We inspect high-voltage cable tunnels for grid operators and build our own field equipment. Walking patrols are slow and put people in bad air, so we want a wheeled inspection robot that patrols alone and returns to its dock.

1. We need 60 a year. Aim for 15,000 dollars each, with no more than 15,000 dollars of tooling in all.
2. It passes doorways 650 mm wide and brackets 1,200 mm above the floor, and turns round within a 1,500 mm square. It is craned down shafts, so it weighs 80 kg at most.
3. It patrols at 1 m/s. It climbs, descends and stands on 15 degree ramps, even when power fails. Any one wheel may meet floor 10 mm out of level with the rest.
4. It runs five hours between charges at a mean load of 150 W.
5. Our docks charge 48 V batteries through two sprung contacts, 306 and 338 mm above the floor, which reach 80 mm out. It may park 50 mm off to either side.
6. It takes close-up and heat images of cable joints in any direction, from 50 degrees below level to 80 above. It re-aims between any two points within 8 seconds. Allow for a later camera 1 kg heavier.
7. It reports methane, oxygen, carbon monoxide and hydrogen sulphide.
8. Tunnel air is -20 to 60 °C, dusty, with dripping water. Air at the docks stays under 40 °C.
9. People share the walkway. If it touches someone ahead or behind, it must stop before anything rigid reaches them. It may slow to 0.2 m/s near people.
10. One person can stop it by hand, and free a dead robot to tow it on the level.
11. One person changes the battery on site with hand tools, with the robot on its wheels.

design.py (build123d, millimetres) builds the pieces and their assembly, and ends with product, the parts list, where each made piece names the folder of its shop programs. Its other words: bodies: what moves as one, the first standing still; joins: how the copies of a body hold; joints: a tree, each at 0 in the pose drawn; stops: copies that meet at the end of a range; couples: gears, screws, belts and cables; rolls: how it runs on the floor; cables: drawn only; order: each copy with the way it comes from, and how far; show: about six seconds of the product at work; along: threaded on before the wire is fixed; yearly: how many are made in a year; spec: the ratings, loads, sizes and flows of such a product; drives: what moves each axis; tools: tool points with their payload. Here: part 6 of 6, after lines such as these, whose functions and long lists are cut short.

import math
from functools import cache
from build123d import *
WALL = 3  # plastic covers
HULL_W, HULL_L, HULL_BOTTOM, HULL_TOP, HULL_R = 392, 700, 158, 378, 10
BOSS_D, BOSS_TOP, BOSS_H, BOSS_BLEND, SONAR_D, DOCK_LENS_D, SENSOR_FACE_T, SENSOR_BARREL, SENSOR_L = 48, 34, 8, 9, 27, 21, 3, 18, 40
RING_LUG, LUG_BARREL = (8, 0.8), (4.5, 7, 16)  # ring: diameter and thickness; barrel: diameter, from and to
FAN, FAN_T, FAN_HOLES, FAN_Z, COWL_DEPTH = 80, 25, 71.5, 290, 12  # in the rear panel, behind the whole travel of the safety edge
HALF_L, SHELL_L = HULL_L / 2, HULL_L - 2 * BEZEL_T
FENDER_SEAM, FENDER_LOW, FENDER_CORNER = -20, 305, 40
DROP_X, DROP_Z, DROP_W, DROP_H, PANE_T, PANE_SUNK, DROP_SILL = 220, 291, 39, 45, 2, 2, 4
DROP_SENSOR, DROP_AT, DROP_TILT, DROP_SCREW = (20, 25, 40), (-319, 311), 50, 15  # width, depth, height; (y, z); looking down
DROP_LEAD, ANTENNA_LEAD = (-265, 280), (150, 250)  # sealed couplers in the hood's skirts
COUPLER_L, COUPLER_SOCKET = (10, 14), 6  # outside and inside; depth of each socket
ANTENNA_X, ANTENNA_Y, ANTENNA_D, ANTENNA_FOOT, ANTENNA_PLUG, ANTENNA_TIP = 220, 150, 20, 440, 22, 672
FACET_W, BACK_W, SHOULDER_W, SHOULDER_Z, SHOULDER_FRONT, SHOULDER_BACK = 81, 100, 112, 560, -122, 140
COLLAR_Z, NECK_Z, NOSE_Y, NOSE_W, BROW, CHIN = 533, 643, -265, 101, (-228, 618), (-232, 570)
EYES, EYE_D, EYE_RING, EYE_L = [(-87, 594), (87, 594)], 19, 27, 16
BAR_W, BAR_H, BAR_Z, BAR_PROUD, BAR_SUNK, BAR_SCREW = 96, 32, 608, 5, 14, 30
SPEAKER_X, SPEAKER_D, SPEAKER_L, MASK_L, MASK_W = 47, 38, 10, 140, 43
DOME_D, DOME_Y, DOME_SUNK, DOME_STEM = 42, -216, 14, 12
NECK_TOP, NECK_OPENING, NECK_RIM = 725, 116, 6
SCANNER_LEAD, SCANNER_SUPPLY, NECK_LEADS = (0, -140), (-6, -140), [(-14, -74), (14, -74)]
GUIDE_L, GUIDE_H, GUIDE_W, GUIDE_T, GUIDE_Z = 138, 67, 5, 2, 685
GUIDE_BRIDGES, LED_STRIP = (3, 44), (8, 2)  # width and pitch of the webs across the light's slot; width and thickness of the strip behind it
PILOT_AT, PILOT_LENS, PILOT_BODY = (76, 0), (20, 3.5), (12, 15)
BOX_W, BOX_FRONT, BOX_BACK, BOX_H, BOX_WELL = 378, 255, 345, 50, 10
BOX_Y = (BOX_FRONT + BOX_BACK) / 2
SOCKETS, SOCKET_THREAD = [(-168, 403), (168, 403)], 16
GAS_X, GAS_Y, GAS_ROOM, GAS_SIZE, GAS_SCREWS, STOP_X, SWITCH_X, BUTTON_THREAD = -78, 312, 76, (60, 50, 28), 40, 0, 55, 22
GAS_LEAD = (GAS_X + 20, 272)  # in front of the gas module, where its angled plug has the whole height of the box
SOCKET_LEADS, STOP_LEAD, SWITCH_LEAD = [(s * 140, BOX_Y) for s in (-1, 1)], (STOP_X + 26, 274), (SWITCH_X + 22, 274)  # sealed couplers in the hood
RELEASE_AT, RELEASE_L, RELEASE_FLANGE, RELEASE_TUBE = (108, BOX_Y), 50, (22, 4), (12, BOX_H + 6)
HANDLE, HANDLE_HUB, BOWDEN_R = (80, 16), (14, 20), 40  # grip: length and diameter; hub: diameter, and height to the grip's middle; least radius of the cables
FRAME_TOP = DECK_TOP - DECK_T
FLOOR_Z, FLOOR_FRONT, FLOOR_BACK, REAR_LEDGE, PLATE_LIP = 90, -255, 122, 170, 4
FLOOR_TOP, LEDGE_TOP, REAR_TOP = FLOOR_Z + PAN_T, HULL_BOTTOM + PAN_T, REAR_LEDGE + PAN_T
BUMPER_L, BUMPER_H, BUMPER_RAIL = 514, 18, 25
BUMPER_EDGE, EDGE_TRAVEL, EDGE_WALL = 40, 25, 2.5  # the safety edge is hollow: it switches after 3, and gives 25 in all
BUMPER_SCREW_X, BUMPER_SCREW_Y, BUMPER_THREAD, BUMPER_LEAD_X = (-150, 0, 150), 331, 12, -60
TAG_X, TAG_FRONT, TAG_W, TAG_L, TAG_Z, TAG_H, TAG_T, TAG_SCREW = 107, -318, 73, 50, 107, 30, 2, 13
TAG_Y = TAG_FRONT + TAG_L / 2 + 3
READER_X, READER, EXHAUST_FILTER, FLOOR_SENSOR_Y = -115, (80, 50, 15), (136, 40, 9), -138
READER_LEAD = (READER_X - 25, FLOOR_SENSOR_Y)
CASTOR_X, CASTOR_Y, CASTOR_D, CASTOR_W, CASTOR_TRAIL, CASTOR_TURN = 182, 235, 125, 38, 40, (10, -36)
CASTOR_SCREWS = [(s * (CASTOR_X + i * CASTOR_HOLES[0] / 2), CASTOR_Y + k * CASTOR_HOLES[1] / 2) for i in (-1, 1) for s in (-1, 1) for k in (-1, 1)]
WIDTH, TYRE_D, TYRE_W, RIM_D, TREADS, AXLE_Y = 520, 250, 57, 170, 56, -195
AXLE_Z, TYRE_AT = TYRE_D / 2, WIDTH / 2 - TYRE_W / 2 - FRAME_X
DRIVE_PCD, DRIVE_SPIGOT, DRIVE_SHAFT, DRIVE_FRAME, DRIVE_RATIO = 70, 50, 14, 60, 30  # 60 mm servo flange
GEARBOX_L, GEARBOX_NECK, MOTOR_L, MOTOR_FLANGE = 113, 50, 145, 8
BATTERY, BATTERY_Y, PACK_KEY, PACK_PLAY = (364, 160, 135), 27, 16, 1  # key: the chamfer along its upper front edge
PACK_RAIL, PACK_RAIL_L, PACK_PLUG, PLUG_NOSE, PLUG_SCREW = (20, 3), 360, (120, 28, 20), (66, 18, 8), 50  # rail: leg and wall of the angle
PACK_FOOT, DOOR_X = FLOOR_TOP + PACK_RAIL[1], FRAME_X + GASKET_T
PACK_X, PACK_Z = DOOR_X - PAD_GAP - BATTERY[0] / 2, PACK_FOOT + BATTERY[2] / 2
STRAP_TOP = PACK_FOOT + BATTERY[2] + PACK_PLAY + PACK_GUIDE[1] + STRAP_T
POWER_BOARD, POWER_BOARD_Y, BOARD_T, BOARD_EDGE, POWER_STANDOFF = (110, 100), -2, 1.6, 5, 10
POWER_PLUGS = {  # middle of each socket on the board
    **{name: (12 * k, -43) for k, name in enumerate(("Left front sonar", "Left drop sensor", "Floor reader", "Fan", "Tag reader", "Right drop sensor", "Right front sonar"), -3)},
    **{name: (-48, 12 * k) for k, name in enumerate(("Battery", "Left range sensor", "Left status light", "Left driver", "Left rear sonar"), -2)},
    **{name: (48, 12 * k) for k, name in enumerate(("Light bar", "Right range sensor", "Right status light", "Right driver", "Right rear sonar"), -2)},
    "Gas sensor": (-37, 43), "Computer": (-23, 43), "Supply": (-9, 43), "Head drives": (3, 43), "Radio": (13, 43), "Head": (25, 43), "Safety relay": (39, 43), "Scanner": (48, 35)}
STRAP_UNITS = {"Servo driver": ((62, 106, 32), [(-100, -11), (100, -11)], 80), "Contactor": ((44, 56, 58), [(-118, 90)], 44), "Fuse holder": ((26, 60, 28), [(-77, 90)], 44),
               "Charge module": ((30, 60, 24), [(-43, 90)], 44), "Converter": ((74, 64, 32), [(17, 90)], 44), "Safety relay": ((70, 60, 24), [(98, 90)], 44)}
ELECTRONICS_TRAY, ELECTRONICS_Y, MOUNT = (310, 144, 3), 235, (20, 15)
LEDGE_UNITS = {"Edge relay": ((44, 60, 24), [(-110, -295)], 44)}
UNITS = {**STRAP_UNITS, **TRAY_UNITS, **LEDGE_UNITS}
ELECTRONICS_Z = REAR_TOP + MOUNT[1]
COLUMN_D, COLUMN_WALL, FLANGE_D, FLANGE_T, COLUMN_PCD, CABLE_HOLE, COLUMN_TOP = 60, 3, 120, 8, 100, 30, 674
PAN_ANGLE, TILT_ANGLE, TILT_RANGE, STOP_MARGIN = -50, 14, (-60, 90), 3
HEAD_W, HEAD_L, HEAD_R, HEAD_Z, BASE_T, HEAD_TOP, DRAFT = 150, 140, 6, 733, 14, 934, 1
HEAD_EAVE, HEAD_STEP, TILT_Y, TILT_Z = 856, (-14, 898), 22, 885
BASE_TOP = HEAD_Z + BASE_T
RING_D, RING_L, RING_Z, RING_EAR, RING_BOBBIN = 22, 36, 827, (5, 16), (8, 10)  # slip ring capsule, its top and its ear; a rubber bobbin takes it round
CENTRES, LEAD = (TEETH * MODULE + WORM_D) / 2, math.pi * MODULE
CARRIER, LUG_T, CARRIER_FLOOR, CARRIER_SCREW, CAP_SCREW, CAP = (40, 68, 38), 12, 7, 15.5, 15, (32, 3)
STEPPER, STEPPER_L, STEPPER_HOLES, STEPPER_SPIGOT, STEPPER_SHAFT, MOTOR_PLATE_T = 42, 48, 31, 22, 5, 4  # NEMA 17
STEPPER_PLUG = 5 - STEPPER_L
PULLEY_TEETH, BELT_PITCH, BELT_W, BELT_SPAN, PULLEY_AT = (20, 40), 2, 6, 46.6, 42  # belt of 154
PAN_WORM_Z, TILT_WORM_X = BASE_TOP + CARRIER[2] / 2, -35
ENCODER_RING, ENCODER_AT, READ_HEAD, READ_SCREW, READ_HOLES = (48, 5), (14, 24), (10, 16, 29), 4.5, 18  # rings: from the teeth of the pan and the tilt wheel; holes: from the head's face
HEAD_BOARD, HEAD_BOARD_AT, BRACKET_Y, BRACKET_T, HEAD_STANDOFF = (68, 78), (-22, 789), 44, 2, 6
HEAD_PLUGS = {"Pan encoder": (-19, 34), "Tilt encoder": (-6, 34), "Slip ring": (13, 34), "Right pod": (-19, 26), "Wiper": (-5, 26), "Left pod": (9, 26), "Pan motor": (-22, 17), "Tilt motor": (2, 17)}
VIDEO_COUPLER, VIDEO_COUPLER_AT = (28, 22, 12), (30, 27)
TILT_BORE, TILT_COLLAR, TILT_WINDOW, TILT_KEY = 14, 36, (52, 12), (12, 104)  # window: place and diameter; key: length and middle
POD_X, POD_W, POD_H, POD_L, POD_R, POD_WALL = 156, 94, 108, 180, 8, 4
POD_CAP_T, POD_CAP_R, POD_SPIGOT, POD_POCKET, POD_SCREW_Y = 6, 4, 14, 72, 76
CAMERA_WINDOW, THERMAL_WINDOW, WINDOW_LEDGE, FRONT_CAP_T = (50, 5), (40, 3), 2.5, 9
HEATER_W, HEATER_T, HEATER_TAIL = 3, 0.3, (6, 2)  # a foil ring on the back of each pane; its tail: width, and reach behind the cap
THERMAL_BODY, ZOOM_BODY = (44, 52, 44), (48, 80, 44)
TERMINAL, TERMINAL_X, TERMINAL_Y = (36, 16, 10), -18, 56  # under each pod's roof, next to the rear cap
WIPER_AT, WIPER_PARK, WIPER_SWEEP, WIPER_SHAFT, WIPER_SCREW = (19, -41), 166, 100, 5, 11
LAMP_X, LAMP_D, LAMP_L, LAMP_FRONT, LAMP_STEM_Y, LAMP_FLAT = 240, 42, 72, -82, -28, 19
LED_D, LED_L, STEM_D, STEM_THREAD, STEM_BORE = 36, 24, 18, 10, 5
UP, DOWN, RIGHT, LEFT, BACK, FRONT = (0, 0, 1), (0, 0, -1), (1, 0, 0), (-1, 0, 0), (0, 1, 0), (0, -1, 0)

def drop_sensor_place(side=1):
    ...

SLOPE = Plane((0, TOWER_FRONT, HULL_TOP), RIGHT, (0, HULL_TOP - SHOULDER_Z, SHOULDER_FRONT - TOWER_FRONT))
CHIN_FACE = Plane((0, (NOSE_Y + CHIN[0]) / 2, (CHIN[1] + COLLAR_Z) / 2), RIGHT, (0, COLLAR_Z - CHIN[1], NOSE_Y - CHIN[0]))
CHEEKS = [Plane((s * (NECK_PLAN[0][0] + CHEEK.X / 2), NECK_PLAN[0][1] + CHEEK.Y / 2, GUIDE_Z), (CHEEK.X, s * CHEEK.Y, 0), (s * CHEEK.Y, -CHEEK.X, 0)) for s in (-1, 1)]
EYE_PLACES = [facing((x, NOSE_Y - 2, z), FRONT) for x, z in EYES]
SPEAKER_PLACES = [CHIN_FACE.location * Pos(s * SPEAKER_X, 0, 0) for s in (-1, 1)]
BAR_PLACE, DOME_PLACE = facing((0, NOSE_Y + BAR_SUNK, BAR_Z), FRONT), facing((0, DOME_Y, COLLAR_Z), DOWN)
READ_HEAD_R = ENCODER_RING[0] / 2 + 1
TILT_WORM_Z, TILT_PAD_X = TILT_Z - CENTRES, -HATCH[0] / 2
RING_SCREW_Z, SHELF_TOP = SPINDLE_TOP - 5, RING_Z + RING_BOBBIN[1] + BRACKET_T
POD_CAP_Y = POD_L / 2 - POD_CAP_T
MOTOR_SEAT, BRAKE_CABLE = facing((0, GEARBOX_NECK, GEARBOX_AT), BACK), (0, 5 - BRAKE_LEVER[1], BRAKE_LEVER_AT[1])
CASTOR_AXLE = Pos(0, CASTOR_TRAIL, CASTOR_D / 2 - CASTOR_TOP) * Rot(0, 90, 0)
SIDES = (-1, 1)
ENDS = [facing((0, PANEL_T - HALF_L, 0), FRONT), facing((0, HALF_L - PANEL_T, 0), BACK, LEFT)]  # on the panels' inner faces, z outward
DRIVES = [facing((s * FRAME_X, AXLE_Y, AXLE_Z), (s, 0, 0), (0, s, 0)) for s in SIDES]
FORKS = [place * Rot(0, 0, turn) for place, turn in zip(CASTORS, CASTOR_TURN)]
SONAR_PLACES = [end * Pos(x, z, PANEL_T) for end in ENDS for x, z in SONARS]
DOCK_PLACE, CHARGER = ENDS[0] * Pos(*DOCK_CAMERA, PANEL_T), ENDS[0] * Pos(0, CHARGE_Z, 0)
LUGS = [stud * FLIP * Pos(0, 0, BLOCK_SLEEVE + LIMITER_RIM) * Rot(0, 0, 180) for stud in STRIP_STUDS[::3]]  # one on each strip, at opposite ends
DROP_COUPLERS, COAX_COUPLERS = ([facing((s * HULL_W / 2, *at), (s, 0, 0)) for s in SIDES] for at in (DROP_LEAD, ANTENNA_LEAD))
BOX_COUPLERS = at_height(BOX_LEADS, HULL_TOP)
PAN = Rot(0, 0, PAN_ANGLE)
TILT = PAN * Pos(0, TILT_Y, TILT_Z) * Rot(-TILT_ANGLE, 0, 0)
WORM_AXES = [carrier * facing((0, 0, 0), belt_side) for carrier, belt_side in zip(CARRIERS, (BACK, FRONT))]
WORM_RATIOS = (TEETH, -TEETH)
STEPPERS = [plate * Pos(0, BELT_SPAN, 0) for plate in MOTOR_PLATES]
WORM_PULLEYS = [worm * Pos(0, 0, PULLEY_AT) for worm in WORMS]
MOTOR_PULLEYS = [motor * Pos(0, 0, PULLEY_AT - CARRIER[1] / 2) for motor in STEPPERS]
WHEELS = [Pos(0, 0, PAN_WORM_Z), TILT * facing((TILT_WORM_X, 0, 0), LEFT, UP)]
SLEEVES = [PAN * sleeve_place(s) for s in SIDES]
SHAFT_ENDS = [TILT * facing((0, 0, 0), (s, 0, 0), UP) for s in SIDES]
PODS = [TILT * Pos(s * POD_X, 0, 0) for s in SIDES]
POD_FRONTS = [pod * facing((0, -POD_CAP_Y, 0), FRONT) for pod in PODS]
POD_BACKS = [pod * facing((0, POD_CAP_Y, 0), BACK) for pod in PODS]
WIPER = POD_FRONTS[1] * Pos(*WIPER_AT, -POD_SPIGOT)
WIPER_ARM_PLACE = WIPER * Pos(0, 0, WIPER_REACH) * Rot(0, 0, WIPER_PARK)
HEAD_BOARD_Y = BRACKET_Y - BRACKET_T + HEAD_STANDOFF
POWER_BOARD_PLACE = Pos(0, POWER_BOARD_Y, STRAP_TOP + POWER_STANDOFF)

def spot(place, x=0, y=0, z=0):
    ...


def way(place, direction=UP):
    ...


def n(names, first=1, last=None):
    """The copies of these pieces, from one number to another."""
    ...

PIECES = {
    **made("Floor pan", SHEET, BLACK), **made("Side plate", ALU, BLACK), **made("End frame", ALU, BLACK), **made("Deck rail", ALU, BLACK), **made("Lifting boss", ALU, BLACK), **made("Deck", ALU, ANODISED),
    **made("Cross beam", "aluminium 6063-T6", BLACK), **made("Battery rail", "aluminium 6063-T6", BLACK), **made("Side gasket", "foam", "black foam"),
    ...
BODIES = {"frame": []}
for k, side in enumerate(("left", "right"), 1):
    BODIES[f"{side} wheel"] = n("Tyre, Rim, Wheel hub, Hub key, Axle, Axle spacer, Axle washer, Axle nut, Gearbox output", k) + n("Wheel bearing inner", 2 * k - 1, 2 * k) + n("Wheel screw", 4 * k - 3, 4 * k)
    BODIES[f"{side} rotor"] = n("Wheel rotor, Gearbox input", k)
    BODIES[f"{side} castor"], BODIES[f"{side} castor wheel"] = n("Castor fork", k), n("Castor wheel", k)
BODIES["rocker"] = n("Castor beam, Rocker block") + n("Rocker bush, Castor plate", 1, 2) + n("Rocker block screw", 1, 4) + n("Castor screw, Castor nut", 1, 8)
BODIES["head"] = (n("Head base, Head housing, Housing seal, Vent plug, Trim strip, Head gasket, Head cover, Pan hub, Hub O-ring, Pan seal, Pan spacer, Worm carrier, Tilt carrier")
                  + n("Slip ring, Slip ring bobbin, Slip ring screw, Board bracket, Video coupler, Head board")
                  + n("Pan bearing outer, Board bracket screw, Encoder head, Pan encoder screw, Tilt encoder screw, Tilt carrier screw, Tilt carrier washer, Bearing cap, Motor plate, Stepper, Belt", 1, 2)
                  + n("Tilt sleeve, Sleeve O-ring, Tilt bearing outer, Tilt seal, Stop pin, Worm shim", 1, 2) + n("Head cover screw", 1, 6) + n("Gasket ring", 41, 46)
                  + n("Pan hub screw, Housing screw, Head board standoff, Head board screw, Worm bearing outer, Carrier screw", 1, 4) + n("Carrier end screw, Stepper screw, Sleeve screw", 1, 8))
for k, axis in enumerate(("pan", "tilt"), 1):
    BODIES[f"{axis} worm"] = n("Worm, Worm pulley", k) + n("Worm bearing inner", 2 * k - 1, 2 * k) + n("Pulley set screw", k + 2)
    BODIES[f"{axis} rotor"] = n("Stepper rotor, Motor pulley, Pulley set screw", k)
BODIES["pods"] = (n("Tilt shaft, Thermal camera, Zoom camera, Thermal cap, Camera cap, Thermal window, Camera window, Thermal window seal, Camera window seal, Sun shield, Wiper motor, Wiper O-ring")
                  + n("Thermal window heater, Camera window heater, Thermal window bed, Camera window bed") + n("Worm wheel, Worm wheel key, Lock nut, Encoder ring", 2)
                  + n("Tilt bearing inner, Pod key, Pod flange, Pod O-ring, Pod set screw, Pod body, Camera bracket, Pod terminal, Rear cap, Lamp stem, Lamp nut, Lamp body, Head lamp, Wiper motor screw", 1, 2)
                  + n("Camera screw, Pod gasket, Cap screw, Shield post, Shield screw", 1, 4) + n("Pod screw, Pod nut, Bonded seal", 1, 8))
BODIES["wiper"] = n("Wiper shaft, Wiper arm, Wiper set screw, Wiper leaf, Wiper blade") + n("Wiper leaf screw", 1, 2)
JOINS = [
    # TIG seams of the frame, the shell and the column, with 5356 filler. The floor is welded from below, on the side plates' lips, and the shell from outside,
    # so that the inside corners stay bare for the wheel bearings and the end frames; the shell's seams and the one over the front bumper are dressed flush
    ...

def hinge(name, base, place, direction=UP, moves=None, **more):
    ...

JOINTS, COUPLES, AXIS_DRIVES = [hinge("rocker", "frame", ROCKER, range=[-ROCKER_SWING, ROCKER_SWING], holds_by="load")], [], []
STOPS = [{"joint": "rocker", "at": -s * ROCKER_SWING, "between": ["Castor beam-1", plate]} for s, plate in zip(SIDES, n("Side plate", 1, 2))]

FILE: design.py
for k, (side, s) in enumerate(zip(("left", "right"), SIDES)):
    JOINTS += [hinge(f"{side} wheel", "frame", DRIVES[k] * Pos(0, 0, TYRE_AT), (0, 0, s)), hinge(f"{side} rotor", "frame", DRIVES[k] * MOTOR_SEAT),
               hinge(f"{side} castor", "rocker", FORKS[k]), hinge(f"{side} castor wheel", f"{side} castor", FORKS[k] * CASTOR_AXLE)]
    COUPLES += [{"follows": f"{side} rotor", "drive": f"{side} wheel", "ratio": s * DRIVE_RATIO, "between": n("Gearbox input, Gearbox output", k + 1), "unit": True}]
    AXIS_DRIVES += [{"joint": f"{side} wheel", "by": n("Wheel motor, Wheel rotor", k + 1), "rated": 17, "peak": 35, "speed": 550, "brake": True}]
JOINTS += [hinge("pan", "frame", Pos(0, 0, HEAD_Z), moves="head"), hinge("tilt", "head", TILT, LEFT, "pods", range=[limit - TILT_ANGLE for limit in TILT_RANGE]), hinge("wiper", "pods", WIPER, DOWN, range=[0, WIPER_SWEEP])]
for k, axis in enumerate(("pan", "tilt")):
    JOINTS += [hinge(f"{axis} worm", "head", WORM_AXES[k]), hinge(f"{axis} rotor", "head", STEPPERS[k])]
    COUPLES += [{"follows": f"{axis} worm", "drive": axis, "ratio": WORM_RATIOS[k], "between": n("Worm, Worm wheel", k + 1)},
                {"follows": f"{axis} rotor", "drive": f"{axis} worm", "between": n("Motor pulley, Worm pulley", k + 1), "belt": f"Belt-{k + 1}"}]
    AXIS_DRIVES += [{"joint": axis, "by": n("Stepper, Stepper rotor", k + 1), "rated": 5, "peak": 10, "speed": 30}]
AXIS_DRIVES += [{"joint": "wiper", "by": n("Wiper motor, Wiper shaft"), "rated": 0.2, "peak": 0.4, "speed": 120}]


# ---------------------------------------------------------------- order of assembly

def put(copies, direction=None, travel=60, place=Location()):
    """One step; the direction is taken in the axes of place."""
    return {"put": [copies] if isinstance(copies, str) else copies, **({"from": way(place, direction), "travel": travel} if direction else {})}


def each(names, direction=None, travel=60, place=Location(), copy=1):
    """These pieces one after the other, all from one side."""
    return [put(name, direction, travel, place) for name in n(names, copy)]


def group(name, *steps):
    return {"group": name, "steps": list(steps)}


def share(names, k, count):
    """The k-th set of so many copies."""
    return n(names, count * (k - 1) + 1, count * k)


def ball_bearing(name, k):
    return n(f"{name} bearing inner, {name} bearing outer", k)


def wheel_drive(k):
    drive, motor, inboard = DRIVES[k - 1], DRIVES[k - 1] * MOTOR_SEAT, -SIDES[k - 1]
    return [
        group(f"axle {k}", put(n("Axle", k)), put(ball_bearing("Wheel", 2 * k - 1), UP, 80, drive), put(n("Axle spacer", k), UP, 80, drive), put(ball_bearing("Wheel", 2 * k), UP, 60, drive), put(n("Hub key", k), RIGHT, 20, drive)),
        group(f"wheel bearing {k}", put(n("Bearing housing", k)), put(f"@axle {k}", UP, 90, drive), *each("Wheel circlip, Wheel seal, Housing O-ring", UP, 80, drive, k)),
        {"put": [f"@wheel bearing {k}"], "path": [[inboard * 100, 0, 0], [0, 0, 320]]},
        group(f"gearmotor {k}", put(n("Gearbox, Gearbox output, Gearbox input", k)), put(n("Wheel motor, Wheel rotor", k), UP, 50, motor), put(share("Motor screw", k, 4), UP, 180, motor)),
        {"put": [f"@gearmotor {k}"], "path": [[inboard * 34, 0, 0], [0, 0, 320]]},
        put(share("Drive screw", k, 4), UP, 130, drive), *each("Wheel hub, Axle washer, Axle nut", UP, 50, drive, k)]


def coupler_nuts(places, first):
    return [{"put": n("Coupler nut", k), "path": [[42 * v for v in way(place, DOWN)], [0, math.copysign(230, place.position.Y), 0]]} for k, place in enumerate(places, first)]


def sensor_steps(boss, sensor, nut, end):
    return [put(boss, UP, 30, end), put(sensor, UP, 50, end), put(nut, DOWN, 50, end)]


def worm_unit(k, carrier):
    axis = WORM_AXES[k - 1]
    return [put(carrier), put(n("Worm", k), UP, 100, axis), put(ball_bearing("Worm", 2 * k - 1), DOWN, 20, axis), put(ball_bearing("Worm", 2 * k), UP, 40, axis),
            put(n("Motor plate", k), UP, 40, axis), put(share("Carrier end screw", k + 2, 2), UP, 40, axis),
            put(n("Worm shim", k), DOWN, 20, axis), put(n("Bearing cap", k), DOWN, 20, axis), put(share("Carrier end screw", k, 2), DOWN, 20, axis)]


def belt_drive(k):
    axis = WORM_AXES[k - 1]
    return [put(n("Stepper, Stepper rotor", k), DOWN, 110, axis), put(share("Stepper screw", k, 4), UP, 40, axis), put(n("Motor pulley, Worm pulley", k), UP, 40, axis),
            put(n("Pulley set screw", k), RIGHT, 40, MOTOR_PULLEYS[k - 1]), put(n("Pulley set screw", k + 2), RIGHT, 40, WORM_PULLEYS[k - 1]),
            {"put": n("Belt", k), "in_place": "wound"}]  # an endless belt, slipped over both pulleys while the stepper is slack in its slots


def worm_wheel(k):
    return group(f"worm wheel {k}", put(n("Worm wheel", k)), put(n("Encoder ring", k), DOWN, 30, WHEELS[k - 1]))


def pod_steps(k, camera, cap, window, wiper=()):
    """The pod goes on its shaft open at the back; the leads from the shaft are connected there, and the rear cap closes it."""
    end, front, back = SHAFT_ENDS[k - 1], POD_FRONTS[k - 1], POD_BACKS[k - 1]
    cap_screws = lambda i: [*each("Bonded seal, Cap screw", DOWN, 30, TILT, i), put(n("Bonded seal", i + 4), UP, 30, TILT), put(n("Shield post", i), UP, 30, TILT)]
    return [
        group(f"camera {k}", put(n("Camera bracket", k)), put(share("Pod nut", k, 4), UP, 80, end), put(n(camera), UP, 80, TILT), put(share("Camera screw", k, 2), DOWN, 20, TILT)),
        group(f"pane {k}", put(n(window)), put(n(f"{window} heater"), DOWN, 20, front)),
        group(f"front cap {k}", put(n(cap)), put(n(f"{window} bed"), UP, 20, front), put(f"@pane {k}", UP, 20, front), put(n(f"{window} seal"), UP, 20, front), put(n("Pod gasket", k), DOWN, 30, front), *wiper),
        group(f"rear cap {k}", put(n("Rear cap", k)), put(n("Pod gasket", k + 2), DOWN, 30, back)),
        group(f"lamp {k}", put(n("Lamp body", k)), put(n("Lamp stem", k), DOWN, 30, end), put(n("Head lamp", k), FRONT, 40, TILT)),
        group(f"pod {k}", put(n("Pod body", k)), put(f"@lamp {k}", UP, 30, end), {"put": n("Lamp nut", k), "path": [[-SIDES[k - 1] * 15 * v for v in way(TILT, RIGHT)], [80 * v for v in way(TILT, FRONT)]]},
              put(n("Pod terminal", k), BACK, 110, TILT), put(f"@camera {k}", BACK, 180, TILT),
              *each("Pod O-ring, Pod flange", DOWN, 20, end, k), put(share("Pod screw", k, 4), DOWN, 30, end), put(f"@front cap {k}", UP, 60, front), *cap_screws(2 * k - 1)),
        {"put": n("Pod key", k), "path": [[4 * v for v in way(TILT)], [30 * v for v in way(end)]]}, put(f"@pod {k}", UP, 40, end), put(n("Pod set screw", k), DOWN, 80, TILT),
        put(f"@rear cap {k}", UP, 30, back), *cap_screws(2 * k)]


def tilt_sleeve(k):
    sleeve = SLEEVES[k - 1]
    return [group(f"sleeve {k}", put(n("Tilt sleeve", k)), put(n("Tilt seal, Stop pin", k), UP, 20, sleeve), put(n("Sleeve O-ring", k), DOWN, 20, sleeve)),
            put(f"@sleeve {k}", UP, 60, sleeve), put(share("Sleeve screw", k, 4), UP, 60, sleeve)]


def fenders(k, side):
    out, sensor = (SIDES[k - 1], 0, 0), drop_sensor_place(SIDES[k - 1])
    inward = [-v for v in out]
    return [
        group(f"front fender {k}", put(f"Front fender {side}-1"), put(share("Fender insert", k, 2), inward), put(share("Fender sleeve", 2 * k - 1, 3), out, 80), put(n("Drop sensor window", k), FRONT, 20),
              put(n("Drop sensor", k), inward, 60, sensor), put(share("Drop sensor screw", k, 2), inward)),
        group(f"rear fender {k}", put(f"Rear fender {side}-1"), put(share("Fender sleeve", 2 * k, 3), out, 80), put(n("Antenna foot, Antenna plug, Antenna", k), UP, 40), put(n("Socket nut", k), DOWN, 160)),
        put([f"@front fender {k}"], out, 100), put([f"@rear fender {k}"], out, 100), put(share("Fender screw", k, 6), out, 100),
        group(f"wheel {k}", put(n("Rim", k)), put(n("Tyre", k), inward, 70)), put(f"@wheel {k}", out, 80), put(share("Wheel screw", k, 4), out, 40)]


WIPER_STEPS = [put("Wiper O-ring-1", DOWN, 20, WIPER), put(n("Wiper motor, Wiper shaft"), DOWN, 50, WIPER), put(n("Wiper motor screw", 1, 2), DOWN, 50, WIPER),
               group("wiper arm", put("Wiper arm-1"), put("Wiper leaf-1", UP, 20, WIPER), put(n("Wiper leaf screw", 1, 2), UP, 20, WIPER), put("Wiper blade-1", DOWN, 20, WIPER)),
               put("@wiper arm", UP, 30, WIPER), put("Wiper set screw-1", LEFT, 60, WIPER_ARM_PLACE)]

HEAD_STEPS = [
    # the hub goes over the spindle first; each bearing is then pressed home by its inner ring
    put("Pan spindle-1"), put("Spindle dowel-1", DOWN, 20), group("pan hub", put("Pan hub-1"), put("Pan seal-1", DOWN, 20)), put("@pan hub", UP, 110),
    put(ball_bearing("Pan", 1), UP, 100), *each("Pan inner spacer, Pan spacer", UP, 90), put(ball_bearing("Pan", 2), UP, 80), *each("Hub O-ring, Head base", UP, 70), put(n("Pan hub screw", 1, 4), DOWN, 80),
    {"put": ["Worm wheel key-1"], "path": [[5, 0, 0], [0, 0, 60]]},
    worm_wheel(1), put("@worm wheel 1", UP, 70), put("Lock nut-1", UP, 30), put("Encoder head-1", LEFT, 70, PAN), put(n("Pan encoder screw", 1, 2), UP, 60),
    put(n("Slip ring, Slip ring core"), UP, 70), put("Slip ring set screw-1", RIGHT, 110), put("Slip ring bobbin-1", UP, 20),
    group("pan worm", *worm_unit(1, "Worm carrier-1")), put("@pan worm", RIGHT, 80, PAN), put(n("Carrier screw", 1, 4), UP, 110), *belt_drive(1),
    group("board bracket", put("Board bracket-1"), put(n("Head board standoff", 1, 4), FRONT, 50, PAN), put("Video coupler-1", UP, 20), put("Head board-1", BACK, 40, PAN), put(n("Head board screw", 1, 4), BACK, 40, PAN)),
    put("@board bracket", UP, 110), put(n("Board bracket screw", 1, 2) + n("Slip ring screw"), UP, 110), put("Housing seal-1", UP, 140),
    # the whole tilt drive is built into the housing, and its mesh is set in view through the open foot
    worm_wheel(2), group("tilt shaft", put("Tilt shaft-1"), put("Worm wheel key-2", UP, 30, TILT), put("@worm wheel 2", LEFT, 120, TILT), put("Lock nut-2", LEFT, 90, TILT),
                         put(ball_bearing("Tilt", 1), LEFT, 50, TILT), put(ball_bearing("Tilt", 2), RIGHT, 50, TILT)),
    group("tilt worm", *worm_unit(2, "Tilt carrier-1"), *belt_drive(2), put("Encoder head-2", RIGHT, 30, PAN), put(n("Tilt encoder screw", 1, 2), RIGHT, 30, PAN)),
    group("housing", put("Head housing-1"), put("@tilt shaft", LEFT, 200, TILT), *tilt_sleeve(1), *tilt_sleeve(2), put("Vent plug-1", RIGHT, 60, PAN), put("Trim strip-1", FRONT, 80, PAN),
          put("@tilt worm", DOWN, 140), *[put(n(name, 1, 2), LEFT, 70, PAN) for name in ("Tilt carrier washer", "Tilt carrier screw")]),
    put("@housing", UP, 140), put(n("Housing screw", 1, 4), DOWN, 100),
    *pod_steps(1, "Thermal camera", "Thermal cap", "Thermal window"), *pod_steps(2, "Zoom camera", "Camera cap", "Camera window", WIPER_STEPS),
    # the leads of the tilt drive and the pods are plugged in through the hatch
    group("head gasket", put("Head gasket-1"), put(n("Gasket ring", 41, 46), BACK, 20, PAN)), put("@head gasket", BACK, 80, PAN), put("Head cover-1", BACK, 80, PAN), put(n("Head cover screw", 1, 6), BACK, 80, PAN),
    put("Sun shield-1", UP, 60, TILT), put(n("Shield screw", 1, 4), UP, 50, TILT)]

ORDER = [
    # the welded frame, and what hangs under it
    put("Floor pan-1"), put(n("Floor reader nut, Exhaust filter nut", 1, 2), UP, 90), put(n("Battery rail", 1, 2), UP, 100),
    put("Side plate-1", LEFT), put("Side plate-2", RIGHT), put("End frame-1", FRONT), put("End frame-2", BACK),
    group("cross beam", put("Cross beam-1"), put(n("Deck nut", 1, 4), DOWN, 40)), put("@cross beam", UP),
    *[step for k in (1, 2, 3, 4) for step in (group(f"deck rail {k}", put(n("Deck rail", k)), put(n("Lifting boss", k), DOWN, 30)), put(f"@deck rail {k}", UP))],
    put(n("Cable bush", 1, 3), UP, 300), put("Edge relay-1", UP, 250), put(n("Edge relay screw", 1, 2), DOWN, 90),
    group("rocker", put("Rocker block-1"), put("Rocker bush-1", BACK, 20), put("Rocker bush-2", FRONT, 20), put("Castor beam-1", UP, 20), put(n("Rocker block screw", 1, 4), UP, 30),
          *[put(n("Castor plate, Castor fork, Castor wheel", k), DOWN, 90) for k in (1, 2)], put(n("Castor screw", 1, 8), UP, 40),
          *[{"put": n("Castor nut", k), "path": [[0, 0, -13], [2 * (x - math.copysign(CASTOR_X, x)), 0, 0], [0, 0, -150]]} for k, (x, _) in enumerate(CASTOR_SCREWS, 1)],
          put("Rocker fork-1", UP), put("Rocker pin-1", BACK, 180), put("Rocker nut-1", FRONT, 30)),
    put("@rocker", DOWN, 100), put(n("Rocker fork screw", 1, 4), UP, 250),
    group("bumper 1", put("Bumper rail-1"), put("Bumper edge-1", FRONT, 30)), group("bumper 2", put("Bumper rail-2"), put("Bumper edge-2", BACK, 30), put(n("Bumper spacer", 1, 3), UP, 20)),
    put("@bumper 1", FRONT), {"put": ["@bumper 2"], "path": [[0, 0, -14], [0, 60, 0]]}, put(n("Bumper screw, Rear bumper screw", 1, 3), UP, 250),
    put("Towing eye-1", DOWN), put(n("Towing eye screw", 1, 4), DOWN),
    group("tag bracket", put("Tag bracket-1"), put(n("Tag bracket nut", 1, 2), DOWN, 20), put(n("Tag bracket nut", 3, 4), UP, 20)),
    put("@tag bracket", DOWN, 90), put(n("Tag bracket screw", 1, 2) + n("Tag lead bush"), UP, 250), put(n("Tag reader, Floor reader"), DOWN, 120),
    group("exhaust", put("Exhaust filter-1"), put("Exhaust mat-1", UP, 20)), put("@exhaust", DOWN, 120), put(n("Tag reader screw, Floor reader screw, Exhaust filter screw", 1, 2), DOWN, 120),
    *wheel_drive(1), *wheel_drive(2),
    # electronics
    group("power board", put("Power board-1"), put(n("Power board standoff", 1, 4), DOWN, 20), put(n("Power board screw", 1, 4), UP, 20)),
    group("power deck", put("Battery strap-1"), put(n("Strap nut", 1, 4), UP, 180),
          put(n("Servo driver", 1, 2) + n("Contactor, Fuse holder, Charge module, Converter, Safety relay"), UP), put(n("Strap unit screw", 1, 14), DOWN, 180),
          put("@power board", UP), put(n("Power board screw", 5, 8) + n("Battery guide", 1, 2), DOWN, 180)),
    {"put": ["@power deck"], "path": [[0, 0, 30], [0, 150, 0], [0, 0, 280]]}, put(n("Strap screw", 1, 4), DOWN, 180), put(n("Rubber mount", 1, 4), UP, 250), put(n("Mount screw", 1, 4), DOWN, 20),
    group("computer tray", put("Electronics tray-1"), put(n("Computer, Radio"), UP), put(n("Tray unit screw", 1, 4), DOWN, 20)), put("@computer tray", UP, 250), put(n("Mount screw", 5, 8), UP, 250),
    put("Deck-1", UP), put(n("Deck screw", 1, 8), UP),
    # shell; the nuts of its couplers go on through the open ends
    *[step for k, s in enumerate(SIDES, 1) for step in (group(f"side gasket {k}", put(n("Side gasket", k)), put(n("Gasket ring", 23 + 6 * k, 28 + 6 * k), RIGHT, 20)), put(f"@side gasket {k}", (s, 0, 0), 10))],
    put(n("Shell seal", 1, 2), UP, 240), group("shell", put("Hood-1"), put("Bezel-1", FRONT), put("Bezel-2", BACK)), put("@shell", UP, 240),
    put(n("Signal coupler, Coax coupler"), LEFT, 90), put(n("Signal coupler, Coax coupler", 2), RIGHT, 90), *coupler_nuts(DROP_COUPLERS + COAX_COUPLERS, 1), put(n("Hood dam") + n("Lifting point seal", 1, 4), UP), put(n("Lifting point plug", 1, 4), UP),
    group("plug door", put("Plug door-1"), put("Battery plug-1", RIGHT, 20), put(n("Battery plug screw", 1, 2), LEFT, 20)), put("@plug door", LEFT, 110), put(n("Door screw", 1, 6), LEFT, 90),
    # column, scanner, neck and head
    group("column", put("Column flange-1"), put("Column-1", UP), put("Scanner shelf-1", UP), put("Column flange-2", UP), put(n("Scanner dowel, Neck lead bush", 1, 2) + n("Shelf seal"), UP)),
    put("@column", UP), put(n("Column screw", 1, 4), UP, 40), put("Scanner O-ring-1", UP), put(n("Laser scanner, Scanner window"), UP), put("Scanner screw-1", DOWN, 40),
    group("neck", put("Neck-1"), put(n("Neck insert", 1, 4), DOWN), *[{"put": n("Status light", k), "path": [[22 * v for v in way(CHEEKS[k - 1].location, DOWN)], [0, 0, -90]]} for k in (1, 2)],
          *[put(n("Light guide", k), UP, 30, CHEEKS[k - 1].location) for k in (1, 2)], put(n("Pilot lamp, Neck seal"), UP, 30), put("Neck gasket-1", DOWN, 20)),
    put("@neck", UP, 110), put(n("Neck screw", 1, 4), DOWN, 40),
    group("pan-tilt head", *HEAD_STEPS), put("@pan-tilt head", UP, 90), put(n("Head screw", 1, 4), DOWN, 70), put(n("Shelf plug", 1, 4), DOWN, 30),
    # tower and rear box
    group("collar front", put("Collar front-1"), put(n("Range sensor", 1, 2) + n("Light bar"), FRONT, 90), put(n("Light bar screw", 1, 2), BACK, 300),
          put(n("Speaker", 1, 2), UP, 30, CHIN_FACE.location), {"put": ["Dome camera-1"], "path": [[0, 0, -27], [0, -150, 0]]}, {"put": ["Dome nut-1"], "path": [[0, 0, 20], [0, 260, 0]]},
          {"put": ["Dome guard-1"], "path": [[0, 0, -9], [0, -150, 0]]}),
    group("tower front", put("Cover front-1"), put(n("Cover sleeve", 1, 4), UP, 200), *each("Foam tape, Gloss panel", UP, 30, SLOPE.location), put("@collar front", UP, 100)),
    group("tower back", put("Cover back-1"), put(n("Cover sleeve", 5, 8), UP, 200), put("Collar back-1", UP), put(n("Tower seal", 1, 2), FRONT, 20)),
    put("@tower front", FRONT, 400), put("@tower back", BACK, 350), put(n("Tower screw", 1, 8), UP, 120),
    put(n("Signal coupler", 3, 6) + n("Power coupler"), UP), *coupler_nuts(BOX_COUPLERS, 5),
    put(n("Brake release, Brake release rod"), UP), {"put": ["Brake release nut-1"], "path": [[0, 0, -RELEASE_L], [0, 230, 0]]},
    group("rear box", put("Rear box-1"), put(n("Cover sleeve", 9, 12) + n("Box grommet"), UP), put(n("Service socket", 1, 2), FRONT, 40), put(n("Stop switch, Stop button"), UP), put(n("Main switch, Main switch knob"), UP),
          {"put": n("Socket nut", 3, 4), "path": [[0, 20, 0], [0, 0, -60]]}, put(n("Switch nut", 1, 2) + n("Gas sensor"), DOWN), put(n("Gas sensor screw", 1, 2), UP)),
    put("@rear box", UP, 100), put(n("Box screw", 1, 4), UP, 90), *each("Handle nut, Brake release handle", UP, 30),
    # the end panels close the hull once every lead inside is plugged in
    *[group(f"strip {k}", put(n("Charging strip", k)), put(share("Strip stud", k, 2), FRONT, 30)) for k in (1, 2)],
    group("charging block", put("Charging block-1"), put(n("Charging sleeve", 1, 6), BACK, 20)),
    group("front panel", put("Front panel-1"), put(n("Panel stud", 1, 2), FRONT, 30), put(n("Grip cup", 1, 2), BACK, 30), put("@charging block", BACK, 30), put("@strip 1", FRONT, 30), put("@strip 2", FRONT, 30),
          put(n("Charging nut", 1, 4), BACK, 30), *[put(n(name, 1, 2), BACK, 30) for name in ("Charging lug", "Lug washer", "Lug spring washer", "Lug nut")],
          *sensor_steps(n("Sonar boss", 1, 2) + n("Camera boss"), n("Ultrasonic sensor", 1, 2) + n("Docking camera"), n("Sensor nut", 1, 2) + n("Sensor nut", 5), ENDS[0])),
    group("rear panel", put("Rear panel-1"), *sensor_steps(n("Sonar boss", 3, 4), n("Ultrasonic sensor", 3, 4), n("Sensor nut", 3, 4), ENDS[1]),
          put("Fan-1", FRONT), *each("Inlet mat, Fan cowl", BACK), put(n("Fan screw", 1, 4), BACK), put(n("Fan nut", 1, 4), FRONT)),
    *[group(f"gasket {k}", put(n("Panel gasket", k)), put(share("Gasket ring", k, 14), FRONT, 20)) for k in (1, 2)],
    put("@gasket 1", FRONT), put("@front panel", FRONT, 80), put(n("Panel screw", 1, 14), FRONT), put("@gasket 2", BACK), put("@rear panel", BACK, 80), put(n("Panel screw", 15, 28), BACK),
    # the battery is changed with the robot on its wheels: the right-hand fenders, the door and the four screws under the floor come off
    put("Battery-1", RIGHT, 450), group("battery door", put("Battery door-1"), put(n("Battery pad", 1, 2), LEFT, 20)), put("@battery door", RIGHT, 90), put(n("Door screw", 7, 12), RIGHT, 90),
    *[put(n(name, 1, 4), DOWN, 30) for name in ("Battery screw seal", "Battery screw")],
    *fenders(1, "left"), *fenders(2, "right")]


# ---------------------------------------------------------------- cables

def run(d, points, body="frame", place=Location(), radius=None):
    """The way of a cable along these corners, each bent to this radius, or to a little over three diameters."""
    corners = [Vector(p) for p in points]
    ways = [(b - a).normalized() for a, b in zip(corners, corners[1:])]
    stations = [(corners[0], ways[0])]
    for corner, come, go in zip(corners[1:], ways, ways[1:]):
        reach = (radius or 3.2 * d) * math.tan(math.radians(come.get_angle(go)) / 2)
        stations += [(corner - come * reach, come), (corner + go * reach, go)]
    return [[body, spot(place, *point), way(place, heading)] for point, heading in [*stations, (corners[-1], ways[-1])]]


def cable(d, colour, *runs):
    return {"d": d, "finish": f"{colour} rubber", "through": [station for part in runs for station in part]}


def lead(d, colour, lane, start, end, *via):
    """A lead of the chassis. From the last corner of start it rises or drops to the height of its lane, and runs there to the first of end."""
    start, end = (part if isinstance(part, list) else [part] for part in (start, end))
    return cable(d, colour, run(d, [*start, *[(*point[:2], lane) for point in (start[-1], *via, end[0])], *end]))


def port(name, end, x=0, copy=0):
    """A place in the front (-1) or rear (1) socket of a unit."""
    (_, length, height), places, _ = UNITS[name]
    floor = STRAP_TOP if name in STRAP_UNITS else LEDGE_TOP if name in LEDGE_UNITS else ELECTRONICS_Z + ELECTRONICS_TRAY[2]
    return places[copy][0] + x, places[copy][1] + end * (length / 2 - 8), floor + height - 6


def plug(name, x=0):
    return tuple(spot(POWER_BOARD_PLACE * Pos(x, 0, 0), *POWER_PLUGS[name], BOARD_T))


def straight_out(place, z, length):
    """The first two corners of a lead that leaves a part along its axis."""
    return [spot(place, z=z), spot(place, z=z + length)]


def head_lead(d, colour, name, out, points, *more):
    """A lead in the head, which stands so far out of its socket toward the hatch before it turns."""
    x, y, z = HEAD_BOARD_AT[0] - HEAD_PLUGS[name][0], HEAD_BOARD_Y + BOARD_T, HEAD_BOARD_AT[1] + HEAD_PLUGS[name][1]
    return cable(d, colour, run(d, [(x, y, z), (x, y + out, z), (points[0][0], y + out, points[0][1]), *points[1:]], "head", PAN), *more)


def through_shaft(d, x, y, z, *points):
    """Round a slack loop under the tilt shaft, through its window and along its bore."""
    x, r = TILT_WINDOW[0] + x, SLACK_R - y
    loop = [["head", spot(PAN, x, SLACK_AT[0] - out * r, SLACK_AT[1] + up * r), way(PAN, heading)] for out, up, heading in ((0, -1, FRONT), (1, 0, UP), (0, 1, BACK))]
    return loop + run(d, [(x, y, -SLACK_END), (x, y, z), (points[0][0], y, z), *points], "pods", TILT)


def pod_lead(d, colour, points):
    return cable(d, colour, run(d, points, "pods", TILT))


def pack(y):
    """A place on top of the battery's plug."""
    return 14 - DOOR_X, BATTERY_Y + y, PACK_Z + PACK_PLUG[1] / 2


def from_lug(lug, length):
    """The first corners of a lead that leaves the barrel of a ring lug, and turns so far away from the panel."""
    end, z = LUG_BARREL[2], (LUG_BARREL[0] + RING_LUG[1]) / 2
    return [spot(lug, end, 0, z), spot(lug, end + 16, 0, z), spot(lug, end + 16, 0, z + length)]


def bowden(start, end):
    """Down from the brake release, under the cross beam, and from above into the stop on a motor."""
    drop = Vector(0, 0, BOWDEN_R + 8)
    return cable(4, "black", run(4, [start, Vector(start) - drop, Vector(end) + drop, end], radius=BOWDEN_R))


def under_hood(at, x=0):
    return at[0] + x, at[1], HULL_TOP + COUPLER_IN


def in_box(d, colour, at, end, x=0):
    """From a coupler in the hood up to a switch of the rear box."""
    return cable(d, colour, run(d, [*[(at[0] + x, at[1], z) for z in (HULL_TOP + COUPLER_OUT, end[2])], end]))


LANE = [STRAP_TOP + 39 + 6 * k for k in range(11)]  # heights between the units and the cross beam
MOTOR_LANE = FRAME_TOP - 18
SUPPLY_PITCH = 3.96  # JST VH
COUPLER_OUT, COUPLER_IN = COUPLER_L[0] - COUPLER_SOCKET, COUPLER_SOCKET - COUPLER_L[1]
RISER_Y = SHOULDER_FRONT + 20  # the leads from the collar come down behind the front cover's upper edge
SENSOR_BACK, BUTTON_TERMINAL, RING_FOOT, RELEASE_FOOT = BOSS_H - SENSOR_L, HULL_TOP + 24, RING_Z - RING_L - 12, HULL_TOP - RELEASE_L
GAS_PORT = (GAS_X - 22, GAS_Y - GAS_SIZE[1] / 2, HULL_TOP + 30)
VIDEO_Z, LOOP_Y, PLUG_ON_STEPPER = SHELF_TOP + VIDEO_COUPLER[2] / 2, 42, (CARRIER[1] / 2 + STEPPER_PLUG, BELT_SPAN + STEPPER / 2 - 4)
SLACK_AT, SLACK_R, SLACK_END = (5, 851), 12, 14  # the loop that pays out as the pods tilt: its middle (y, z), its radius, and its end from the tilt axis

# Rails
#   48 V, 25 A fuse: battery, drawer plug, fuse, main switch; from there to the converter, and through the contactor to the two servo drivers (10 A peak each).
#   Each of the three has its own black lead back to the battery; the frame carries no current. All other cables have their return among their cores.
#   24 V, 10 A: converter to the power board by a red and a black lead of 1.25 mm2, with fuses for the computer (3 A), radio and scanner (2 A, a socket and a lead each), head (3 A), head drives (2 A),
#   safety relay and edge relay (1 A), and lamps, fan and sensors (2 A).
#   24 V for the head drives, 2 A: power board, an instant contact of the safety relay, two ways of the slip ring. It alone feeds the pan, tilt and wiper drivers, and lights the pilot lamp.
#   12 V, 1 A: head board, for the two cameras. 5 V, 1 A: one on each board, for logic, encoders and range sensors.
#   Charging, 15 A fuse: the strips feed the pack's charge port through an ideal diode. They are dead off the dock, and a flat pack charges without the computer.
#   Under 5 C the pack's protection board gives the dock's current to its 80 W heater mats, which go off at 15 C, and only then to the cells; the fan stands still in the cold.
#   The pack loses about 1.2 W/K, so 30 W hold it at 5 C in air of -20 C. It takes no charge over 55 C: the dock stands where the air is under 45 C.
#   Slip ring, 2 A a way: 24 V x 2, head drives x 2, return x 3, RS485 x 2, Ethernet 2 x 4, screen.
# Drivers and inputs
#   Wheel motors and their brakes: one cable each from a servo driver; their encoders by a second. The drivers take CAN from the power board.
#   The brakes give 15 N m a wheel: they hold on 15 degrees (11 N m), and when power fails they stop the robot at 0.36 g, short of tipping.
#   Pan and tilt steppers (1.2 A), both encoders, lamps and heaters: head board. Wiper: an H-bridge there, which reverses it by its potentiometer.
#   Stop button, edge relay and brake release: two channels of the safety relay. One instant contact cuts the head drives. The other opens the quick-stop
#   input of each servo driver, by a lead of its own (0.4 g on the level, 0.2 g down 15 degrees); the delayed one drops the contactor, so that the brakes close.
#   Safety edges: a channel of the edge relay each. Every new touch opens the safety relay's channels for 2 s; then they close, and the power board can reset it.
#   While an edge stays pressed, its channel inhibits that direction at both servo drivers, by a lead to each: the robot can back off, and cannot push on.
#   Scanner and sonars hold the speed to 0.2 m/s within a metre of anything in the way. From there the robot stops in 12 forward, 16 backward and 17 down 15 degrees,
#   within the safety edge's 25; the fan cowl lies 28 behind the edge's face.
#   It finds its way by scanner, odometry and floor tags, and takes ramps of over 10 degrees with the driven wheels on the low side, where its weight is.
#   Sonars, drop and range sensors, tag readers, gas sensor, fan, light bar and status lights: power board.
#   Its like plugs have like pins: PH 4 for the 24 V sensors, PH 3 for CAN, PH 2 and XH 2 for 24 V loads, XH 4 for 24 V with a bus pair.
#   The 5 V range sensors alone take XH 3, and the safety relay alone PH 5.
#   Scanner and each pod's camera: an Ethernet lead of its own from the radio's switch. Docking camera, dome camera and speakers: computer.
#   Every lead to a fender or the rear box is parted at a keyed coupler in the hood, and has 150 of slack outside it.
CABLES = [
    lead(5, "red", LANE[4], pack(15), port("Fuse holder", -1)),
    lead(5, "red", LANE[6], port("Fuse holder", 1), under_hood(SWITCH_LEAD, 3)),
    *[in_box(5, "red", SWITCH_LEAD, (SWITCH_X + 7 + s * 2, BOX_Y - 7 + s * 2, BUTTON_TERMINAL), s * 3) for s in SIDES],
    lead(5, "red", LANE[8], under_hood(SWITCH_LEAD, -3), port("Contactor", 1, -8)),
    lead(4, "red", LANE[5], port("Contactor", 1, 8), port("Converter", 1, -15)),
    lead(4, "black", LANE[4], pack(50), port("Converter", 1, 15)),
    *[lead(3, colour, LANE[1], port("Converter", -1, s * SUPPLY_PITCH / 2 - 11), plug("Supply", s * SUPPLY_PITCH / 2)) for colour, s in zip(("red", "black"), SIDES)],

    lead(4, "red", LANE[5], from_lug(LUGS[1], 60), port("Charge module", -1), (-12, AXLE_Y - 45), (-12, AXLE_Y + 45)),
    lead(4, "red", LANE[7], port("Charge module", 1), pack(35)),
    lead(4, "black", LANE[10], from_lug(LUGS[0], 35), pack(-50), (-135, AXLE_Y - 45)),
    lead(2, "green", LANE[2], pack(-35), plug("Battery")),
    lead(4, "black", LANE[1], plug("Computer"), port("Computer", -1, 10)),
    lead(3, "black", LANE[1], plug("Radio"), port("Radio", -1, -22)),
    lead(4, "blue", LANE[0] - 15, port("Computer", 1, 60), port("Radio", 1, -15)),
    # stop circuit
    lead(3, "yellow", LANE[0], plug("Safety relay"), port("Safety relay", -1, -25)),
    lead(3, "red", LANE[2], plug("Head drives"), port("Safety relay", -1, -18)),
    lead(3, "red", LANE[6], port("Safety relay", -1, -11), (0, -3.2, RING_FOOT)),
    lead(2, "red", LANE[10], [(*PILOT_AT, NECK_TOP - PILOT_BODY[1]), (*PILOT_AT, NECK_Z + 16), (NECK_LEADS[1][0] - 1, NECK_LEADS[1][1], NECK_Z + 16)], port("Safety relay", -1, -6)),
    lead(3, "yellow", LANE[7], port("Safety relay", -1, 0), port("Contactor", -1)),
    lead(3, "yellow", LANE[9], port("Safety relay", 1, -10), under_hood(STOP_LEAD)),
    in_box(3, "yellow", STOP_LEAD, (STOP_X + 7.5, BOX_Y - 7.5, BUTTON_TERMINAL)),
    lead(2, "yellow", LEDGE_TOP + 45, [(BUMPER_LEAD_X, -y, HULL_BOTTOM - BUMPER_H / 2) for y in (HALF_L, BUMPER_SCREW_Y)], port("Edge relay", -1, 8)),
    lead(2, "yellow", LANE[9], [(BUMPER_LEAD_X, y, HULL_BOTTOM - BUMPER_H / 2) for y in (HALF_L, BUMPER_SCREW_Y)], port("Edge relay", -1, -8), (-145, AXLE_Y)),
    lead(4, "yellow", LANE[2], port("Edge relay", 1, 10), port("Safety relay", -1, 15), (0, AXLE_Y - 55), (0, AXLE_Y + 55)),
    lead(2, "yellow", LANE[3], (RELEASE_AT[0], RELEASE_AT[1] - 5, RELEASE_FOOT), port("Safety relay", 1, -22)),
    # sensors of the chassis
    lead(3, "grey", LANE[1], (TAG_X, TAG_Y, TAG_Z), plug("Tag reader"), (125, AXLE_Y), (TAG_X, FLOOR_SENSOR_Y)),
    lead(3, "grey", LANE[1], (*READER_LEAD, FLOOR_Z), plug("Floor reader")),
    lead(3, "black", LANE[7], straight_out(DOCK_PLACE, SENSOR_BACK, -40), port("Computer", -1, 25), (-22, AXLE_Y), (-22, BATTERY_Y)),
    lead(3, "grey", LANE[7], under_hood(GAS_LEAD), plug("Gas sensor")),
    cable(3, "grey", run(3, [*[(*GAS_LEAD, z) for z in (HULL_TOP + COUPLER_OUT, GAS_PORT[2])], (GAS_PORT[0], GAS_LEAD[1], GAS_PORT[2]), GAS_PORT])),
    lead(2, "black", MOTOR_LANE - 8, tuple(spot(ENDS[1], -FAN / 4, FAN_Z + FAN / 2, 5 - FAN_T)), [(10, BOX_FRONT, LANE[3]), (*plug("Fan")[:2], LANE[3]), plug("Fan")]),
    # tower and head
    lead(5, "blue", LANE[9], [(*SCANNER_LEAD, NECK_Z), (*SCANNER_LEAD, SHOULDER_Z + 30), (22, RISER_Y, SHOULDER_Z + 30)], port("Radio", -1, 0), (CABLE_HOLE, 0)),
    lead(3, "black", LANE[8], [(*SCANNER_SUPPLY, NECK_Z), (*SCANNER_SUPPLY, SHOULDER_Z + 30), (10, RISER_Y, SHOULDER_Z + 30)], plug("Scanner")),
    lead(3, "black", LANE[8], [*straight_out(BAR_PLACE, 0, -60), (-26, RISER_Y, BAR_Z)], plug("Light bar")),
    lead(3, "black", LANE[10], [*straight_out(DOME_PLACE, -DOME_SUNK - 12, -22), (-14, RISER_Y, COLLAR_Z + DOME_SUNK + 34)], port("Computer", -1, 40), (-14, BATTERY_Y)),
    lead(4, "black", LANE[5], plug("Head"), (0, 3.2, RING_FOOT)),
    head_lead(3, "black", "Slip ring", 18, [(0, 856), (-2, 0, 856), (-2, 0, RING_Z)]),
    head_lead(2.5, "red", "Pan motor", 13, [(10, 851), (10, -10, 851), (CENTRES, PLUG_ON_STEPPER[0], 851), (CENTRES, PLUG_ON_STEPPER[0], PAN_WORM_Z + PLUG_ON_STEPPER[1])]),
    head_lead(2.5, "red", "Tilt motor", 11, [(-49, 785), (-61, 50, 778), (-61, TILT_Y - PLUG_ON_STEPPER[0], 770), *[(TILT_WORM_X, TILT_Y - PLUG_ON_STEPPER[0], z) for z in (770, TILT_WORM_Z - PLUG_ON_STEPPER[1])]]),
    head_lead(2, "grey", "Pan encoder", 14, [(-46, 772), (-61, 50, 768), (-61, 28, BASE_TOP + 8), *[(-READ_HEAD_R - 24, y, BASE_TOP + 8) for y in (16, READ_HEAD[1] / 2)]]),
    head_lead(2, "grey", "Tilt encoder", 8, [(-10, 838), (-10, TILT_Y + READ_HEAD[1] / 2, 838)]),
]
for k, (side, s, camera, window) in enumerate(zip(("Left", "Right"), SIDES, (THERMAL_BODY, ZOOM_BODY), (THERMAL_WINDOW, CAMERA_WINDOW))):
    motor, sensor, roof = DRIVES[k] * MOTOR_SEAT, drop_sensor_place(s), POD_H / 2 - POD_WALL - TERMINAL[2]
    terminal, middle, inner = s * (POD_X + TERMINAL_X), roof + TERMINAL[2] / 2, s * (POD_X - 31)
    video_x, (video_front, video_back) = VIDEO_COUPLER_AT[0] + s * VIDEO_COUPLER[0] / 4, (VIDEO_COUPLER_AT[1] + i * (VIDEO_COUPLER[1] / 2 - 4) for i in SIDES)
    CABLES += [
        lead(5, "red", LANE[5 + k], port("Contactor", -1, s * 10), port("Servo driver", 1, 18, k)),
        lead(5, "black", LANE[4], pack(s * 10 - 10), port("Servo driver", 1, 6, k)),
        lead(6, "orange", MOTOR_LANE, port("Servo driver", -1, -s * 12, k), tuple(spot(motor, s * 13, 0, MOTOR_L + 10))),
        lead(4, "green", MOTOR_LANE - 6, port("Servo driver", -1, s * 18, k), tuple(spot(motor, -s * 13, 0, MOTOR_L + 10))),
        lead(2, "green", LANE[0], plug(f"{side} driver"), port("Servo driver", 1, -8, k)),
        lead(2, "yellow", LANE[1], port("Safety relay", -1, 23 + s * 2), port("Servo driver", 1, -18, k)),  # quick stop
        lead(2, "yellow", LANE[4], port("Edge relay", 1, s * 5 - 5), port("Servo driver", -1, s * 3, k), *[(8 if k else -128, AXLE_Y + i * 50) for i in SIDES]),  # forward and reverse inhibit
        bowden((RELEASE_AT[0] + s * 3, RELEASE_AT[1], RELEASE_FOOT), tuple(spot(motor, *BRAKE_CABLE))),
        lead(3, "grey", LANE[3], straight_out(SONAR_PLACES[k], SENSOR_BACK, -50), plug(f"{side} front sonar"), (s * 120, FLOOR_SENSOR_Y + 15)),
        lead(3, "grey", LANE[3], straight_out(SONAR_PLACES[3 - k], SENSOR_BACK, -40), plug(f"{side} rear sonar"), (s * 150, 25)),
        cable(5, "grey", run(5, [spot(sensor, z=-DROP_SENSOR[2] / 2), (s * DROP_X, *DROP_LEAD), spot(DROP_COUPLERS[k], z=COUPLER_OUT)])),
        lead(5, "grey", LANE[7], straight_out(DROP_COUPLERS[k], COUPLER_IN, -30), plug(f"{side} drop sensor"), (s * 135, FLOOR_SENSOR_Y)),
        cable(5, "black", run(5, [(s * ANTENNA_X, ANTENNA_Y, FENDER_LOW - 16), (s * ANTENNA_X, *ANTENNA_LEAD), spot(COAX_COUPLERS[k], z=COUPLER_OUT)])),
        cable(5, "black", run(5, [*straight_out(COAX_COUPLERS[k], COUPLER_IN, -20), (*port("Radio", -1, 15 + s * 5)[:2], ANTENNA_LEAD[1]), port("Radio", -1, 15 + s * 5)])),
        cable(2.5, "blue", run(2.5, [*[(SOCKETS[k][0], y, SOCKETS[k][1]) for y in (BOX_FRONT + 18, BOX_Y)], *[(*SOCKET_LEADS[k], z) for z in (SOCKETS[k][1], HULL_TOP + COUPLER_OUT)]])),
        lead(2.5, "blue", LANE[4], under_hood(SOCKET_LEADS[k]), port("Radio", 1, 12) if k else port("Computer", 1, -50)),
        lead(2, "grey", LANE[10], [*straight_out(EYE_PLACES[k], -EYE_L, -90), (s * 66, RISER_Y, EYES[k][1])], plug(f"{side} range sensor")),
        lead(2, "black", LANE[10], [*straight_out(SPEAKER_PLACES[k], -SPEAKER_L, -35), (s * 38, RISER_Y, spot(SPEAKER_PLACES[k], z=-SPEAKER_L - 35)[2])], port("Computer", -1, 56 + s * 5), (s * 24, 0)),
        lead(2, "black", LANE[9], [spot(CHEEKS[k].location, s * 10, (GUIDE_W - GUIDE_H) / 2, -WALL - LED_STRIP[1]), (NECK_LEADS[k][0] + k, NECK_LEADS[k][1], GUIDE_Z + (GUIDE_W - GUIDE_H) / 2)], plug(f"{side} status light")),
        # radio, slip ring, video coupler, tilt shaft, camera
        lead(3.5, "blue", LANE[7 + k], port("Radio", -1, s * 3 - 11), (s * 3.2, 0, RING_FOOT)),
        cable(2.5, "blue", run(2.5, [(5, -s * 3, RING_Z), (5, -s * 3, VIDEO_Z), (video_x, -s * 3, VIDEO_Z), (video_x, video_front, VIDEO_Z)], "head", PAN)),
        cable(2.5, "blue", run(2.5, [(video_x, video_back, VIDEO_Z), (video_x, 54 - s * 2, VIDEO_Z), (TILT_WINDOW[0] + 2, 54 - s * 2, VIDEO_Z + 4 - s * 2), (TILT_WINDOW[0] + 2, LOOP_Y, VIDEO_Z + 4 - s * 2)], "head", PAN),
              through_shaft(2.5, s * 2, 3, -2, (inner, POD_SCREW_Y - 4, -2), (s * POD_X, POD_SCREW_Y - 4, -2), (s * POD_X, camera[1] - 19, -2))),
        head_lead(3, "black", f"{side} pod", 13 - s * 2, [(TILT_WINDOW[0] + s * 2, 842), (TILT_WINDOW[0] + s * 2, LOOP_Y, 842)], through_shaft(3, s * 1.5, 0, 1, (inner, TERMINAL_Y, 1), (inner, TERMINAL_Y, roof))),
        pod_lead(2, "black", [(terminal + s * 10, TERMINAL_Y - TERMINAL[1] / 2, middle), *[(terminal + s * 10, 10, z) for z in (middle, camera[2] / 2)]]),
        pod_lead(2, "red", [(terminal, TERMINAL_Y - TERMINAL[1] / 2, middle), (terminal, -40, middle), (s * POD_X, -62, 31),
                            *[(s * POD_X, FRONT_CAP_T + 1.5 - POD_L / 2, z) for z in (31, window[0] / 2 - HEATER_W + HEATER_T)]]),
        pod_lead(2, "red", [(terminal + s * 15, TERMINAL_Y - TERMINAL[1] / 2, middle), (s * (POD_X + 28), LAMP_STEM_Y, middle), (s * (POD_X + 28), LAMP_STEM_Y, 0), (s * LAMP_X, LAMP_STEM_Y, 0), (s * LAMP_X, LAMP_FRONT + LED_L + 4, 0)]),
    ]
CABLES += [
    head_lead(2.5, "grey", "Wiper", 18, [(TILT_WINDOW[0], 838), (TILT_WINDOW[0], LOOP_Y, 838)], through_shaft(2.5, 0, -3, 3, (inner, TERMINAL_Y - 5, 6), (inner, TERMINAL_Y - 5, roof))),
    pod_lead(2.5, "grey", [(terminal + TERMINAL[0] / 2, TERMINAL_Y, middle), (POD_X + 36, TERMINAL_Y, middle), (POD_X + 36, 4, WIPER_AT[1]), *[(POD_X + WIPER_AT[0], y, WIPER_AT[1]) for y in (-15, POD_SPIGOT + 34 - POD_CAP_Y)]])]

product = {
    "name": "Wheeled tunnel inspection robot",
    "yearly": 60,
    "pieces": PIECES,
    "bodies": BODIES,
    "joins": JOINS,
    "joints": JOINTS,
    "stops": STOPS,
    "couples": COUPLES,
    "drives": AXIS_DRIVES,
    "rolls": {"along": FRONT, "wheels": [["left wheel", "Tyre-1"], ["right wheel", "Tyre-2"], ["left castor wheel", "Castor wheel-1"], ["right castor wheel", "Castor wheel-2"]]},
    "tools": [{"on": "Zoom camera-1", "at": spot(PODS[1]), "payload_kg": 1}],
    "cables": CABLES,
    "order": ORDER,
    "show": [{"move": {"roll": 500, "pan": -PAN_ANGLE, "tilt": -TILT_ANGLE, "left castor": -CASTOR_TURN[0], "right castor": -CASTOR_TURN[1]}, "seconds": 1.5},
             {"light": True, "move": {"pan": 140, "tilt": 50}, "seconds": 1.5}, {"move": {"pan": -40, "tilt": -45}, "seconds": 1.5},
             {"move": {"wiper": WIPER_SWEEP, "pan": 0, "tilt": 0}, "seconds": 0.8}, {"move": {"wiper": 0, "roll": 900}, "seconds": 1}],
    "spec": {"grams": 60000, "size": [WIDTH, HULL_L + 2 * BUMPER_EDGE, None], "volts": 48, "watts": 150, "run_hours": 5, "celsius": [-20, 60],
             "hot": {"Thermal window heater-1": 45, "Camera window heater-1": 45, "Battery-1": 15}},  # where their thermostats open
}
